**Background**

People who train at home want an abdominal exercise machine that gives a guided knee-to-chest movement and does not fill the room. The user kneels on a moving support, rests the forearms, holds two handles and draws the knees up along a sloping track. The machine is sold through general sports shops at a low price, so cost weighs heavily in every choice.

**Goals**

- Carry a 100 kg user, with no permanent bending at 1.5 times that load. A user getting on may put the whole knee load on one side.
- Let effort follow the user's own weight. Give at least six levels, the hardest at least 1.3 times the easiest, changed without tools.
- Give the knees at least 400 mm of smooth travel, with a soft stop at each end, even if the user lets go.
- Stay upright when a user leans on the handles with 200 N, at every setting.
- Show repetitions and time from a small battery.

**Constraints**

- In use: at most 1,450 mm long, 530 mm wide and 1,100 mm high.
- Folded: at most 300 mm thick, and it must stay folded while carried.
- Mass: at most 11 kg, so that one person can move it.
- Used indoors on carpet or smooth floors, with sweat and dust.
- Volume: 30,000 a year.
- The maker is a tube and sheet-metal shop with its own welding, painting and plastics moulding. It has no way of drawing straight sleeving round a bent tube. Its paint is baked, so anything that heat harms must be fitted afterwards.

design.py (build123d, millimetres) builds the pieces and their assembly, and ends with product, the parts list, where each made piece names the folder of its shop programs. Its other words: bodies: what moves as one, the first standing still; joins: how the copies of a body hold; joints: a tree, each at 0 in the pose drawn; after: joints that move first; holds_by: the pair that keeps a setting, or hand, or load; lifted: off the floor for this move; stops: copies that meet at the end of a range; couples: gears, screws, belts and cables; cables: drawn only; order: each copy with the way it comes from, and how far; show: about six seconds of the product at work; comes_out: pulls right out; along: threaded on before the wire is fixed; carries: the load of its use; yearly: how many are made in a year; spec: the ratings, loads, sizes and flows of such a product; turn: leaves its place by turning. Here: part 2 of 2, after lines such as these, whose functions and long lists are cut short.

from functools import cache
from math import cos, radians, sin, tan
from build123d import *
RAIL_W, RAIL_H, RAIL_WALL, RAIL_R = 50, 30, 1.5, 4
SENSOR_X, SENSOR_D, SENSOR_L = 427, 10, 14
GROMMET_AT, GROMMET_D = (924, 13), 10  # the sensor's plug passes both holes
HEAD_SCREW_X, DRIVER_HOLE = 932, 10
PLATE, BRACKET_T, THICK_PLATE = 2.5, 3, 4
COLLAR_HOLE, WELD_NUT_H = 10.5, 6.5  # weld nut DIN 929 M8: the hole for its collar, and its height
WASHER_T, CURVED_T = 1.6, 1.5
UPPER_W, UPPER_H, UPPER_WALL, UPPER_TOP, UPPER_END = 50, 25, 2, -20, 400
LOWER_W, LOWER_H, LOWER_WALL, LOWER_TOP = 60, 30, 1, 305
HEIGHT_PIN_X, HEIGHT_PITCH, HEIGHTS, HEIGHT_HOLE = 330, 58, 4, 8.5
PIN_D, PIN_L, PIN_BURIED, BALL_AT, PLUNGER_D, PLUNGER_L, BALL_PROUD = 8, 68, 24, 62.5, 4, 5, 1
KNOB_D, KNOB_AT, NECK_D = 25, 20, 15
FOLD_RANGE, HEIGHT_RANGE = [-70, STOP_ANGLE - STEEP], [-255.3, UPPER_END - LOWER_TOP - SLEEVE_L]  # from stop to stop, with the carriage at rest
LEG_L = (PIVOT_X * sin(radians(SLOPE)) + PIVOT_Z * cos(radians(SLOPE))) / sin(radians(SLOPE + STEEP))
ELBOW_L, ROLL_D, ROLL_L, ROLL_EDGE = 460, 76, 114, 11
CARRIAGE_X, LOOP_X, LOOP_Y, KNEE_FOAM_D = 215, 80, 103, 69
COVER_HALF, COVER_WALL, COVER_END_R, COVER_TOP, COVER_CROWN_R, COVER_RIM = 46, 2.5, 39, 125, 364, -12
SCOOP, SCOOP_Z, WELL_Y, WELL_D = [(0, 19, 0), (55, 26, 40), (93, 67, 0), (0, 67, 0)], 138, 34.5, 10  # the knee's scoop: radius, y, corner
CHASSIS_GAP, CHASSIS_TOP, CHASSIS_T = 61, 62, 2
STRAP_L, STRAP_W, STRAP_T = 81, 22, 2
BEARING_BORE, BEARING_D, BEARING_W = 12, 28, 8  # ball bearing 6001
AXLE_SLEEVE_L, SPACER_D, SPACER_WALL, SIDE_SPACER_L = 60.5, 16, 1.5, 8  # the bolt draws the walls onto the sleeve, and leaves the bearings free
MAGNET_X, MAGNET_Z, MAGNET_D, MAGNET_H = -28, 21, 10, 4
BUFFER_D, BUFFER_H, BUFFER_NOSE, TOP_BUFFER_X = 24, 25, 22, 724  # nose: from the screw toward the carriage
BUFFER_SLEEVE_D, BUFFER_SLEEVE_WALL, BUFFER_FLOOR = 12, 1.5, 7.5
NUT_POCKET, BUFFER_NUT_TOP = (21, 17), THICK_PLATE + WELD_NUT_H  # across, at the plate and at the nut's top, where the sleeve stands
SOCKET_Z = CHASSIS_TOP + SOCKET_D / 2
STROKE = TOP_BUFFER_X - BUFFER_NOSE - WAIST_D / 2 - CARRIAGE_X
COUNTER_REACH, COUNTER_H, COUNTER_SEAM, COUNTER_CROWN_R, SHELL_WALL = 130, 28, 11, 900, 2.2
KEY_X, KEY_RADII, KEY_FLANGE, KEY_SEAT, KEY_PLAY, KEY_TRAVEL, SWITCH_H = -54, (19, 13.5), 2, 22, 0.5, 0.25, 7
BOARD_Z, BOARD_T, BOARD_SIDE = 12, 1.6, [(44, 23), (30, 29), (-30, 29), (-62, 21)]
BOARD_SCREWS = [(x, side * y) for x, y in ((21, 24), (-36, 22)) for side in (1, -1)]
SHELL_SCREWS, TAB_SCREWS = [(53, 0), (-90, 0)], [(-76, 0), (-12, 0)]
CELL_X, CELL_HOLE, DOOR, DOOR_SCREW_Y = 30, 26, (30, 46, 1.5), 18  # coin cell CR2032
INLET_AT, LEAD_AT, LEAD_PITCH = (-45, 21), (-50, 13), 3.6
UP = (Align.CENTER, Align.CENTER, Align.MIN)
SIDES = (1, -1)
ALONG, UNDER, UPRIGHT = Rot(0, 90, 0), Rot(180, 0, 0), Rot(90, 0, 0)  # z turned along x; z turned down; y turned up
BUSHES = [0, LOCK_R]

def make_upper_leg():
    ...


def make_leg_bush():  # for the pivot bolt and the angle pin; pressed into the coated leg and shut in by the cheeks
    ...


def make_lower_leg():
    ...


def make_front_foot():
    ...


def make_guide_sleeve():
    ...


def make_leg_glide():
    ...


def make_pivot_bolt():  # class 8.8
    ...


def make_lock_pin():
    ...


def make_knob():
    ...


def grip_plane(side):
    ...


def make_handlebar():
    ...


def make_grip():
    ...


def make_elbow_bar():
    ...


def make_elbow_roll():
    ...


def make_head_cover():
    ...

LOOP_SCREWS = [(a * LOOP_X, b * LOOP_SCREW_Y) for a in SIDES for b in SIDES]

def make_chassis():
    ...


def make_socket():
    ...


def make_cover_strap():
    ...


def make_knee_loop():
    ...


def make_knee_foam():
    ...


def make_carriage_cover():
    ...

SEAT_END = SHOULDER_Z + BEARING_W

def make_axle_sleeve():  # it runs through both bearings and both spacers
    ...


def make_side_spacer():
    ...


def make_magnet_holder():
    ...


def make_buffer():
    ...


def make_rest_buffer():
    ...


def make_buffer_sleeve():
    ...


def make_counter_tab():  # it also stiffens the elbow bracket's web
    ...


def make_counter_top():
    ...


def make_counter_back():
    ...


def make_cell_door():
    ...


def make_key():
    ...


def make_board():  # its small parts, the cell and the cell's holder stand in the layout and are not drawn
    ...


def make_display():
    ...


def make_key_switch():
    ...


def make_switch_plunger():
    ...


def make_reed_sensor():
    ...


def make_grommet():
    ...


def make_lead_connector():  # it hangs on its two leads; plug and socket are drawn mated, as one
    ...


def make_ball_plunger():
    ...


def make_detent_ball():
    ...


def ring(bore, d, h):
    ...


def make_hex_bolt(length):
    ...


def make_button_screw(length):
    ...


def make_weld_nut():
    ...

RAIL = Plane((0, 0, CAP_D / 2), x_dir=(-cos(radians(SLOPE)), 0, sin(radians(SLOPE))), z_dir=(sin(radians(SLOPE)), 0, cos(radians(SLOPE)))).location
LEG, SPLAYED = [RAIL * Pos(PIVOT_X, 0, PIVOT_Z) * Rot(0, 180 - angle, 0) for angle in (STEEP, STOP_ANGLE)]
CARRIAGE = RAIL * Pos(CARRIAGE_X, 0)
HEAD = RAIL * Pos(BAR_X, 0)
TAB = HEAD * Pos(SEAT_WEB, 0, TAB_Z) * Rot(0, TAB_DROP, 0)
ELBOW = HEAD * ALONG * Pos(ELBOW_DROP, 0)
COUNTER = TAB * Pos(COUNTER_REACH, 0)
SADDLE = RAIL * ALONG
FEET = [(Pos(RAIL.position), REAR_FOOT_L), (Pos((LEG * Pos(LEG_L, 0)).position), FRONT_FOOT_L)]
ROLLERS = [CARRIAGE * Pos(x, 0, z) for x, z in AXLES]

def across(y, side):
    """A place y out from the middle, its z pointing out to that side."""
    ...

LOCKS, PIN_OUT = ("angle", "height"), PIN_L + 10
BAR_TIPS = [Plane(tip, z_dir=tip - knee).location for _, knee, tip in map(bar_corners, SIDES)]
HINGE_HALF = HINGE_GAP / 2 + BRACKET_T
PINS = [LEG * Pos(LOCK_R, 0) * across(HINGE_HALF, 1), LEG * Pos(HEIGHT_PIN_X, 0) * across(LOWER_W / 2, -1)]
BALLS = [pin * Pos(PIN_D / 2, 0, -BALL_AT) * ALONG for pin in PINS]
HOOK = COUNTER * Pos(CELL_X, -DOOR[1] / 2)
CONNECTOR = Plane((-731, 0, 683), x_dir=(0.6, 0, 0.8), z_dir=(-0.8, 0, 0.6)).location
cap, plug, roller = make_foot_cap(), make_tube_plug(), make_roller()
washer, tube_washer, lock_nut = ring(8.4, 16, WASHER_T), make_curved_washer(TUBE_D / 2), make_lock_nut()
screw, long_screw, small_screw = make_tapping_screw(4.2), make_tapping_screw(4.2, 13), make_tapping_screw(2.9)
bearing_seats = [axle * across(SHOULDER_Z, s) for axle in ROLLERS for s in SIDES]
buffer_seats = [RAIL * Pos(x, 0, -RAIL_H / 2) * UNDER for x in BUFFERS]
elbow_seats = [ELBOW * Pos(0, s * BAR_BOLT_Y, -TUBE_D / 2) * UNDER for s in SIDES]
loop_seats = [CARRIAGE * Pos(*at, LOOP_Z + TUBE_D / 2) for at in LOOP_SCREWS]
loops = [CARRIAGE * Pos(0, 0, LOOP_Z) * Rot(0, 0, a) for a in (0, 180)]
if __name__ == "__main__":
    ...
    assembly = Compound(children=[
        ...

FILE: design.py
        *[foot * across(length / 2, s) * Rot(0, 0, 90) * cap for foot, length in FEET for s in SIDES],  # Foot cap
        LEG * make_upper_leg(),  # Upper leg-1
        *[LEG * Pos(x, 0) * make_leg_bush() for x in BUSHES],  # Leg bush
        LEG * Pos(UPPER_END, 0) * ALONG * Rot(0, 0, 90) * make_leg_glide(),  # Leg glide-1
        LEG * make_lower_leg(),  # Lower leg-1

        LEG * Pos(LEG_L, 0) * ALONG * make_front_foot(),  # Front foot-1
        LEG * Pos(LOWER_TOP, 0) * ALONG * Rot(0, 0, 90) * make_guide_sleeve(),  # Guide sleeve-1
        LEG * across(HINGE_HALF + WASHER_T, -1) * make_pivot_bolt(),  # Pivot bolt-1
        *[LEG * across(HINGE_HALF, s) * washer for s in SIDES],  # Washer
        LEG * across(HINGE_HALF + WASHER_T, 1) * lock_nut,  # Lock nut-1
        *[pin * make_lock_pin() for pin in PINS],  # Lock pin
        *[pin * Pos(0, 0, KNOB_AT) * make_knob() for pin in PINS],  # Knob
        *[ball * make_ball_plunger() for ball in BALLS],  # Ball plunger
        *[ball * make_detent_ball() for ball in BALLS],  # Detent ball
        HEAD * make_handlebar(),  # Handlebar-1
        *[HEAD * grip_plane(s).location * make_grip() for s in SIDES],  # Grip
        ELBOW * make_elbow_bar(),  # Elbow bar-1
        *[Pos(ELBOW.position) * across(ELBOW_L / 2, s) * make_elbow_roll() for s in SIDES],  # Elbow roll
        *[HEAD * tip * plug for tip in BAR_TIPS],  # Tube plug
        *[ELBOW * across(ELBOW_L / 2, s) * plug for s in SIDES],  # Tube plug
        *[seat * tube_washer for seat in elbow_seats + loop_seats],  # Tube washer
        *[seat * Pos(0, 0, CURVED_T) * make_button_screw(45) for seat in elbow_seats],  # Head bolt
        HEAD * make_head_cover(),  # Head cover-1
        buffer_seats[0] * make_rest_buffer(),  # Rest buffer-1
        buffer_seats[1] * Rot(0, 0, 180) * make_buffer(),  # Buffer-1
        *[seat * Pos(0, 0, BUFFER_NUT_TOP + BUFFER_FLOOR / 2) * UPRIGHT * make_buffer_sleeve() for seat in buffer_seats],  # Buffer sleeve
        *[seat * Pos(0, 0, BUFFER_NUT_TOP + BUFFER_FLOOR) * make_button_screw(16) for seat in buffer_seats],  # Buffer screw
        CARRIAGE * make_chassis(),  # Chassis-1
        *[CARRIAGE * Pos(*at, CHASSIS_TOP - CHASSIS_T) * UNDER * make_weld_nut() for at in LOOP_SCREWS],  # Weld nut
        *[CARRIAGE * Pos(s * LOOP_X, 0, SOCKET_Z) * make_socket() for s in SIDES],  # Socket
        CARRIAGE * Pos(0, 0, CHASSIS_TOP) * make_cover_strap(),  # Cover strap-1
        *[loop * make_knee_loop() for loop in loops],  # Knee loop
        *[loop * make_knee_foam() for loop in loops],  # Knee foam
        CARRIAGE * make_carriage_cover(),  # Carriage cover-1
        *[CARRIAGE * Pos(0, s * WELL_Y, CHASSIS_TOP + STRAP_T + COVER_WALL) * screw for s in SIDES],  # Screw
        *[seat * Pos(0, 0, CURVED_T) * make_button_screw(35) for seat in loop_seats],  # Loop screw
        CARRIAGE * Pos(MAGNET_X, 0, CHASSIS_TOP) * long_screw,  # Long screw-1
        CARRIAGE * Pos(MAGNET_X, 0, MAGNET_Z) * make_magnet_holder(),  # Magnet holder-1
        CARRIAGE * Pos(MAGNET_X, 0, MAGNET_Z) * Cylinder(MAGNET_D / 2, MAGNET_H, align=UP),  # Magnet-1
        *[axle * across(0, 1) * roller for axle in ROLLERS],  # Roller
        *[seat * ring(BEARING_BORE, 17.1, BEARING_W) for seat in bearing_seats],  # Inner ring
        *[seat * ring(17.2, BEARING_D, BEARING_W) for seat in bearing_seats],  # Outer ring
        *[axle * make_axle_sleeve() for axle in ROLLERS],  # Axle sleeve
        *[axle * Pos(0, s * (SEAT_END + SIDE_SPACER_L / 2)) * make_side_spacer() for axle in ROLLERS for s in SIDES],  # Side spacer
        *[axle * across(CHASSIS_GAP / 2 + CHASSIS_T, 1) * make_hex_bolt(75) for axle in ROLLERS],  # Axle bolt
        *[axle * across(CHASSIS_GAP / 2 + CHASSIS_T, -1) * lock_nut for axle in ROLLERS],  # Lock nut
        RAIL * Pos(SENSOR_X, 0, RAIL_H / 2) * make_reed_sensor(),  # Reed sensor-1
        RAIL * Pos(*GROMMET_AT, -RAIL_H / 2) * UNDER * make_grommet(),  # Grommet-1
        COUNTER * Pos(*INLET_AT) * UNDER * make_grommet(),  # Grommet-2
        CONNECTOR * make_lead_connector(),  # Lead connector-1
        TAB * make_counter_tab(),  # Counter tab-1
        *[COUNTER * Pos(*at, -THICK_PLATE) * UNDER * long_screw for at in TAB_SCREWS],  # Long screw
        COUNTER * make_counter_top(),  # Counter top-1
        COUNTER * make_counter_back(),  # Counter back-1
        COUNTER * Pos(CELL_X, 0) * make_cell_door(),  # Cell door-1
        COUNTER * Pos(KEY_X, 0) * make_key(),  # Key-1
        COUNTER * Pos(0, 0, BOARD_Z) * make_board(),  # Board-1
        COUNTER * make_display(),  # Display-1
        COUNTER * Pos(KEY_X, 0, BOARD_Z + BOARD_T) * make_key_switch(),  # Key switch-1
        COUNTER * Pos(KEY_X, 0, BOARD_Z + BOARD_T) * make_switch_plunger(),  # Switch plunger-1
        *[COUNTER * Pos(*at, BOARD_Z) * UNDER * small_screw for at in BOARD_SCREWS],  # Small screw
        *[COUNTER * Pos(*at, COUNTER_SEAM - SHELL_WALL) * UNDER * small_screw for at in SHELL_SCREWS],  # Small screw
        COUNTER * Pos(CELL_X, DOOR_SCREW_Y) * UNDER * small_screw,  # Small screw-7
        COUNTER * Pos(CELL_X, DOOR_SCREW_Y, DOOR[2]) * ring(2.9, 5, 0.5),  # Retaining washer-1
        RAIL * Pos(HEAD_SCREW_X, 0, RAIL_H / 2 - RAIL_WALL) * UNDER * small_screw,  # Small screw-8
    ])


def copies(name, *numbers):
    return [f"{name}-{n}" for n in numbers]


STEEL, WHITE, PINK, LILAC, GREY = "mild steel S235", "#f1f1ee paint", "#e5a2cd plastic", "#cdb2dd plastic", "#8f9092 plastic"
MADE = [
    *[(name, STEEL, WHITE) for name in ("Rail", "Saddle", "Hinge bracket", "Leg stop", "Rear foot", "Upper leg", "Lower leg", "Front foot", "Handlebar",
                                        "Elbow bar", "Chassis", "Socket", "Cover strap", "Knee loop", "Counter tab",
                                        "Buffer plate", "Elbow bracket")],
    *[(name, STEEL, "zinc steel") for name in ("Axle sleeve", "Side spacer", "Buffer sleeve", "Leg bush")],
    ("Lock pin", "cold-heading steel C10C", "zinc steel"), ("Pivot bolt", "bolt steel 23MnB4", "zinc steel"),
    ("Foot cap", "TPE", GREY), ("Guide sleeve", "PA6", GREY), ("Leg glide", "acetal (POM)", GREY), ("Tube plug", "TPE", "#9a9da3 plastic"), ("Knob", "bakelite", GREY),
    ("Grip", "foam", "#b2b2ad plastic"), ("Elbow roll", "foam", PINK), ("Knee foam", "foam", PINK), ("Buffer", "rubber NR", GREY), ("Rest buffer", "rubber NR", GREY),
    ("Roller", "acetal (POM)", "white plastic"), ("Magnet holder", "ABS", GREY), ("Head cover", "ABS", LILAC), ("Key", "ABS", LILAC),
    *[(name, "ABS", "#f1f0ec plastic") for name in ("Carriage cover", "Counter top", "Counter back", "Cell door")], ("Board", "FR4", "green plastic")]
BOUGHT = {
    # the bearings are ordered sealed, as 6001-2RS
    # each button screw has a locking patch; M8 is tightened to 5 N m across a tube, and to 15 N m on a sleeve
    "Head bolt": "ISO7380 M8x45", "Loop screw": "ISO7380 M8x35", "Buffer screw": "ISO7380 M8x16",
    "Dome nut": "DIN1587 M8", "Lock nut": "ISO7040 M8", "Washer": "ISO7089 M8",
    "Screw": "TAPPING 4.2x9.5", "Long screw": "TAPPING 4.2x13", "Small screw": "TAPPING 2.9x9.5",
    "Inner ring": "BEARING 6001", "Outer ring": "BEARING 6001", "Magnet": "MAGNET 10x4"}


def unit(name, finish, material, grams, **more):
    return {"bought": name, "finish": finish, "material": material, "grams": grams, **more}


def m8_thread(start, end, male=False):
    return [{"male": male, "d": 8, "pitch": 1.25, "from": [0, 0, start], "to": [0, 0, end]}]


def point(place):
    return list(place.position)


def axis(place):
    """Where a place's z points."""
    return list(place.z_axis.direction)


def put(names, place, travel):
    """A step of assembly: the copies come in from where the place's z points."""
    return {"put": names.split(", "), "from": axis(place), "travel": travel}


def group(name, first, *steps):
    return {"group": name, "steps": [{"put": [first]}, *steps]}


def leads(side):
    """One core of each lead: from the sensor up the rail to the connector, and from the connector to the board."""
    def on(place, along):
        return ["frame", point(Pos(0, 0.7 * side) * place), axis(along)]
    sensor, outlet, inlet = RAIL * Pos(SENSOR_X, 0, RAIL_H / 2 - SENSOR_L), RAIL * Pos(*GROMMET_AT, -RAIL_H / 2), COUNTER * Pos(*INLET_AT)
    pad = COUNTER * Pos(LEAD_AT[0], LEAD_AT[1] - side * (LEAD_PITCH / 2 - 0.7), BOARD_Z)
    rail_run = [on(sensor, RAIL * UNDER), on(sensor * Pos(15, 5, -5), RAIL * ALONG), on(RAIL * Pos(TOP_BUFFER_X, GROMMET_AT[1]), RAIL * ALONG),
                on(outlet * Pos(-14, 0, 16), RAIL * ALONG), on(outlet * Pos(0, 0, 4), RAIL * UNDER), on(outlet * Pos(0, 0, -8), RAIL * UNDER),
                on(outlet * Pos(4, 0, -56), RAIL * UNDER), on(CONNECTOR * Pos(0, 0, -11), CONNECTOR)]
    counter_run = [on(CONNECTOR * Pos(0, 0, 11), CONNECTOR), on(inlet * Pos(0, 0, -8), COUNTER), on(inlet * Pos(0, 0, 3), COUNTER), on(pad, COUNTER)]
    return [{"d": 1.3, "finish": "black rubber", "through": run} for run in (rail_run, counter_run)]


MINUS_Y, PLUS_Y, UP_LEG = across(0, -1), across(0, 1), LEG * ALONG * UNDER
product = {
    "name": "Folding abdominal trainer",
    "yearly": 30000,

    "pieces": {
        **{name: {"folder": name.lower().replace(" ", "_"), "material": material, "finish": finish} for name, material, finish in MADE},
        **{name: {"bought": size, "finish": "zinc steel"} for name, size in BOUGHT.items()},
        "Weld nut": unit("weld nut DIN 929 M8", WHITE, "steel", 6, threads=m8_thread(0, WELD_NUT_H)),
        "Axle bolt": unit("hexagon bolt DIN 931 M8 x 75, class 8.8", "zinc steel", "steel", 35, threads=m8_thread(-53, -75, male=True)),
        "Foot bolt": unit("carriage bolt DIN 603 M8 x 50, class 4.8", "zinc steel", "steel", 25, threads=m8_thread(-28, -50, male=True)),
        "Foot washer": unit("curved washer 8.4 x 17 x 1.5, R21.5", "zinc steel", "steel", 2),
        "Tube washer": unit("curved washer 8.4 x 17 x 1.5, R12.5", "zinc steel", "steel", 2),
        "Retaining washer": unit("push-on retaining washer for a 2.9 screw, 5 x 0.5", "white plastic", "PA6", 0.01),
        "Ball plunger": unit("press-in ball spring plunger 4 x 5, heavy spring, 7 to 14 N", "stainless steel", "stainless steel", 0.3),
        "Detent ball": unit("press-in ball spring plunger 4 x 5, heavy spring, 7 to 14 N", "stainless steel", "stainless steel", 0.1),
        "Reed sensor": unit("snap-in reed switch 10 mm, normally open, 50 V 0.1 A", "#c4c4c2 plastic", "ABS", 2),
        "Grommet": unit("strain-relief grommet 10 mm, gripping a twin lead 1.3 x 2.6", "black plastic", "PA6", 0.3),
        "Lead connector": unit("two-pole inline plug and socket, 2.5 mm", "black plastic", "PA6", 1.5),
        "Display": unit("pin LCD glass, 4 digits, 4 x 8 segments, 3 V", "#8b8e7c plastic", "glass", 8),
        "Key switch": unit("tact switch 6 x 6 x 7, 5 N, 12 V 50 mA", "black plastic", "PA6", 0.3),
        "Switch plunger": unit("tact switch 6 x 6 x 7, 5 N, 12 V 50 mA", "black plastic", "PA6", 0.1),
    },

    "bodies": {
        "frame": ["Rail-1"],
        "upper leg": ["Upper leg-1", "Leg glide-1", "Leg bush-1", "Leg bush-2"],
        "lower leg": ["Lower leg-1", "Front foot-1", "Guide sleeve-1", "Foot cap-3", "Foot cap-4"],
        **{f"{name} pin": [f"Lock pin-{n}", f"Knob-{n}", f"Ball plunger-{n}"] for n, name in enumerate(LOCKS, 1)},
        **{f"{name} ball": [f"Detent ball-{n}"] for n, name in enumerate(LOCKS, 1)},
        "carriage": ["Chassis-1", "Cover strap-1", "Carriage cover-1", "Magnet holder-1", "Magnet-1", *copies("Socket", 1, 2), *copies("Knee loop", 1, 2),
                     *copies("Knee foam", 1, 2), "Long screw-1", *copies("Screw", 1, 2), *copies("Inner ring", *range(1, 7)), *copies("Side spacer", *range(1, 7)),
                     *copies("Weld nut", 5, 6, 7, 8), *copies("Loop screw", 1, 2, 3, 4), *copies("Tube washer", 3, 4, 5, 6),
                     *copies("Axle sleeve", 1, 2, 3), *copies("Axle bolt", 1, 2, 3), *copies("Lock nut", 2, 3, 4)],
        **{f"roller {n}": [f"Roller-{n}", *copies("Outer ring", 2 * n - 1, 2 * n)] for n in (1, 2, 3)},
        "key": ["Key-1", "Switch plunger-1"],  # the key only lies on the plunger, and can lift off it by KEY_PLAY
    },
    "joins": [
        *[["Rail-1", other, "weld"] for other in ("Saddle-1", "Hinge bracket-1", "Handlebar-1", "Buffer plate-1", "Buffer plate-2")],  # MIG
        *[["Chassis-1", other, "weld"] for other in ("Socket-1", "Socket-2", "Cover strap-1")],
        ["Lower leg-1", "Front foot-1", "weld"], ["Hinge bracket-1", "Leg stop-1", "weld"],
        ["Handlebar-1", "Elbow bracket-1", "weld"], ["Elbow bracket-1", "Counter tab-1", "weld"],
        *[[f"Weld nut-{n}", plate, "weld"] for n, plate in enumerate(2 * ["Elbow bracket-1"] + copies("Buffer plate", 1, 2) + 4 * ["Chassis-1"], 1)],  # projection welds; at the buffers, MIG fillets on three flats
        ["Rest buffer-1", "Buffer sleeve-1", "press"], ["Buffer-1", "Buffer sleeve-2", "press"], ["Retaining washer-1", "Small screw-7", "press"],
        ["Guide sleeve-1", "Lower leg-1", "snap"], ["Leg glide-1", "Upper leg-1", "snap"],
        *[[f"Foot cap-{n}", "Rear foot-1" if n < 3 else "Front foot-1", "press"] for n in range(1, 5)],
        *[[f"Tube plug-{n}", "Handlebar-1" if n < 3 else "Elbow bar-1", "press"] for n in range(1, 5)],
        *[join for n in (1, 2) for join in (
            [f"Grip-{n}", "Handlebar-1", "press"], [f"Elbow roll-{n}", "Elbow bar-1", "press"], [f"Knee foam-{n}", f"Knee loop-{n}", "press"],
            [f"Knob-{n}", f"Lock pin-{n}", "overmould"], [f"Ball plunger-{n}", f"Lock pin-{n}", "press"], [f"Leg bush-{n}", "Upper leg-1", "press"])],
        *[[f"Outer ring-{n}", f"Roller-{(n + 1) // 2}", "press"] for n in range(1, 7)],
        ["Magnet-1", "Magnet holder-1", "glue"], ["Reed sensor-1", "Rail-1", "snap"], ["Grommet-1", "Rail-1", "snap"], ["Grommet-2", "Counter back-1", "snap"],
        ["Display-1", "Board-1", "solder"], ["Key switch-1", "Board-1", "solder"],
    ],
    "joints": [
        {"name": "stroke", "type": "slide", "on": "frame", "moves": "carriage", "at": point(CARRIAGE), "axis": axis(RAIL * ALONG), "range": [0, STROKE],
         "holds_by": "hand"},  # the user's knees hold it; let go, it rolls back to the lower buffer
        *[{"name": f"roll {n}", "type": "hinge", "on": "carriage", "moves": f"roller {n}", "at": point(axle), "axis": axis(axle * PLUS_Y)} for n, axle in enumerate(ROLLERS, 1)],
        *[{"name": f"{name} pin", "type": "slide", "on": body, "moves": f"{name} pin", "at": point(pin), "axis": axis(pin), "range": [0, PIN_OUT],
           "comes_out": True, "after": {f"{name} ball": -BALL_PROUD}} for name, body, pin in zip(LOCKS, ("frame", "lower leg"), PINS)],
        *[{"name": f"{name} ball", "type": "slide", "on": f"{name} pin", "moves": f"{name} ball", "at": point(ball), "axis": axis(ball), "range": [-BALL_PROUD, 0]}
          for name, ball in zip(LOCKS, BALLS)],
        {"name": "fold", "type": "hinge", "on": "frame", "moves": "upper leg", "at": point(LEG), "axis": axis(LEG * MINUS_Y), "range": FOLD_RANGE,
         "after": {"angle pin": PIN_OUT}, "lifted": True, "holds_by": ["Lock pin-1", "Leg bush-2"]},
        {"name": "height", "type": "slide", "on": "upper leg", "moves": "lower leg", "at": point(LEG * Pos(HEIGHT_PIN_X, 0)), "axis": axis(LEG * ALONG),
         "range": HEIGHT_RANGE, "after": {"height pin": PIN_OUT}, "lifted": True, "holds_by": ["Lock pin-2", "Upper leg-1"]},
        {"name": "key", "type": "slide", "on": "frame", "moves": "key", "at": point(COUNTER * Pos(KEY_X, 0, KEY_SEAT)), "axis": axis(COUNTER), "range": [-KEY_TRAVEL, 0]},
    ],
    "stops": [{"joint": joint, "at": at, "between": pair} for joint, at, *pair in (
        ("stroke", 0, "Roller-3", "Rest buffer-1"), ("stroke", STROKE, "Roller-3", "Buffer-1"),
        ("fold", FOLD_RANGE[0], "Lower leg-1", "Roller-3"), ("fold", FOLD_RANGE[1], "Upper leg-1", "Leg stop-1"),
        ("height", HEIGHT_RANGE[0], "Guide sleeve-1", "Hinge bracket-1"), ("height", HEIGHT_RANGE[1], "Guide sleeve-1", "Leg glide-1"))],
    "couples": [{"follows": f"roll {n}", "drive": "stroke", "friction": True, "between": [f"Roller-{n}", "Rail-1"]} for n in (1, 2)],
    "cables": [core for side in SIDES for core in leads(side)],
    "order": [
        {"put": ["Rail-1"]}, put("Saddle-1", SADDLE * UNDER, 30),
        group("hinge", "Hinge bracket-1", put("Leg stop-1", RAIL * ALONG, 20)), put("@hinge", RAIL * UNDER, 20),
        *[group(f"buffer seat {n}", f"Buffer plate-{n}", put(f"Weld nut-{n + 2}", RAIL * UNDER, 10)) for n in (1, 2)], put("@buffer seat 1, @buffer seat 2", RAIL * UNDER, 20),
        put("Handlebar-1", RAIL * ALONG, 30),
        group("elbow seat", "Elbow bracket-1", put("Weld nut-1, Weld nut-2", ELBOW, 10), put("Counter tab-1", TAB * ALONG, 20)), put("@elbow seat", ELBOW, 20),
        put("Reed sensor-1", RAIL, 30), put("Grommet-1", RAIL * UNDER, 30),
        {"put": ["Grip-1", "Grip-2"], "along": "Handlebar-1"}, *[put(f"Tube plug-{n}", HEAD * tip, 25) for n, tip in enumerate(BAR_TIPS, 1)],
        group("elbow rest", "Elbow bar-1", *[put(f"{name}-{n + k}", ELBOW * across(0, s), 130) for n, s in enumerate(SIDES, 1) for name, k in (("Elbow roll", 0), ("Tube plug", 2))]),
        {"put": ["@elbow rest"], "path": [list(RAIL.x_axis.direction * -12), list(RAIL.z_axis.direction * -100)]},
        put("Tube washer-1, Tube washer-2", ELBOW * UNDER, 10), put("Head bolt-1, Head bolt-2", ELBOW * UNDER, 48),
        put("Head cover-1", RAIL, 60), put("Small screw-8", RAIL * UNDER, 50),
        *[group(f"roller {n}", f"Roller-{n}", put(f"Outer ring-{2 * n - 1}, Inner ring-{2 * n - 1}", RAIL * PLUS_Y, 30), put(f"Outer ring-{2 * n}, Inner ring-{2 * n}", RAIL * MINUS_Y, 30),
                put(f"Axle sleeve-{n}", RAIL * MINUS_Y, 70), put(f"Side spacer-{2 * n - 1}", RAIL * PLUS_Y, 20), put(f"Side spacer-{2 * n}", RAIL * MINUS_Y, 20)) for n in (1, 2, 3)],
        *[group(f"knee pad {n}", f"Knee loop-{n}", {"put": [f"Knee foam-{n}"], "along": f"Knee loop-{n}"}) for n in (1, 2)],
        group("magnet", "Magnet holder-1", put("Magnet-1", RAIL * UNDER, 10)),
        group("carriage", "Chassis-1", put(", ".join(copies("Weld nut", 5, 6, 7, 8)), RAIL * UNDER, 120), put("Socket-1, Socket-2, Cover strap-1", RAIL, 20),
              put("@magnet", RAIL * UNDER, 120), put("Long screw-1", RAIL, 20),
              put("@roller 1, @roller 2", RAIL * UNDER, 110), put("Axle bolt-1, Axle bolt-2", RAIL * PLUS_Y, 90), put("Lock nut-2, Lock nut-3", RAIL * MINUS_Y, 20),
              put("@knee pad 1", RAIL * PLUS_Y, 60), put("@knee pad 2", RAIL * MINUS_Y, 60),
              put(", ".join(copies("Tube washer", 3, 4, 5, 6)), RAIL, 15), put(", ".join(copies("Loop screw", 1, 2, 3, 4)), RAIL, 45),
              put("Carriage cover-1", RAIL, 130), put("Screw-1, Screw-2", RAIL, 70)),
        put("@carriage", RAIL, 80), put("@roller 3", RAIL * UNDER, 60), put("Axle bolt-3", RAIL * PLUS_Y, 90), put("Lock nut-4", RAIL * MINUS_Y, 20),
        *[group(f"buffer {n}", name, put(f"Buffer sleeve-{n}", RAIL, 25)) for n, name in enumerate(("Rest buffer-1", "Buffer-1"), 1)],
        put("@buffer 1, @buffer 2", RAIL * UNDER, 50), put("Buffer screw-1, Buffer screw-2", RAIL * UNDER, 50),
        put("Rear foot-1", SADDLE * UNDER, 30), put("Foot bolt-1, Foot bolt-2", SADDLE * UNDER, 60), put("Foot washer-1, Foot washer-2", SADDLE, 20),
        put("Dome nut-1, Dome nut-2", SADDLE, 20), put("Foot cap-1", PLUS_Y, 40), put("Foot cap-2", MINUS_Y, 40),
        # the glide drops to the foot, and the bare upper leg is pushed down onto it and drawn out again; its bushes, which don't pass the sleeve, come last
        group("leg", "Lower leg-1", put("Front foot-1", LEG * ALONG, 30), put("Foot cap-3", PLUS_Y, 40), put("Foot cap-4", MINUS_Y, 40),
              put("Leg glide-1", UP_LEG, 110), put("Guide sleeve-1", UP_LEG, 40), put("Upper leg-1", UP_LEG, 110), put("Leg bush-1, Leg bush-2", MINUS_Y, 60)),
        put("@leg", LEG * ALONG, 80), put("Washer-1", LEG * PLUS_Y, 20), put("Washer-2", LEG * MINUS_Y, 20), put("Pivot bolt-1", LEG * MINUS_Y, 80), put("Lock nut-1", LEG * PLUS_Y, 20),
        *[step for n, (pin, ball) in enumerate(zip(PINS, BALLS), 1) for step in (
            group(f"pin {n}", f"Lock pin-{n}", put(f"Knob-{n}", pin, 30), put(f"Ball plunger-{n}, Detent ball-{n}", ball, 10)),
            put(f"@pin {n}", pin, PIN_OUT))],
        group("door", "Cell door-1", put("Small screw-7", COUNTER * UNDER, 20), put("Retaining washer-1", COUNTER, 15)),
        group("board", "Board-1", put("Display-1", COUNTER, 20), put("Key switch-1, Switch plunger-1", COUNTER, 10)),
        group("counter", "Counter top-1", put("Key-1", COUNTER * UNDER, 30), put("@board", COUNTER * UNDER, 30),
              put(", ".join(copies("Small screw", 1, 2, 3, 4)), COUNTER * UNDER, 20), put("Counter back-1", COUNTER * UNDER, 20),
              put("Small screw-5, Small screw-6, Grommet-2", COUNTER * UNDER, 25),
              {**put("@door", COUNTER * UNDER, 20), "turn": {"at": point(HOOK), "axis": axis(HOOK * ALONG), "angle": -60}}),
        put("@counter", COUNTER, 40), put("Long screw-2, Long screw-3", COUNTER * UNDER, 20), put("Lead connector-1", MINUS_Y, 20),
    ],
    "show": [{"move": {"key": -KEY_TRAVEL}, "seconds": 0.2}, {"move": {"key": 0}, "seconds": 0.2},
             *[{"move": {"stroke": to}, "seconds": 1.4} for to in (STROKE, 0, STROKE, 0)]],
    "carries": [{"on": ["Knee foam-1", "Knee foam-2"], "newtons": 700}, {"on": ["Elbow roll-1", "Elbow roll-2"], "newtons": 300}],
    "spec": {"size": [1045, 475, 975], "grams": 9400, "volts": 3,
             "loads": [{"on": grip, "newtons": 200, "way": axis(SADDLE * UNDER)} for grip in copies("Grip", 1, 2)]},
}
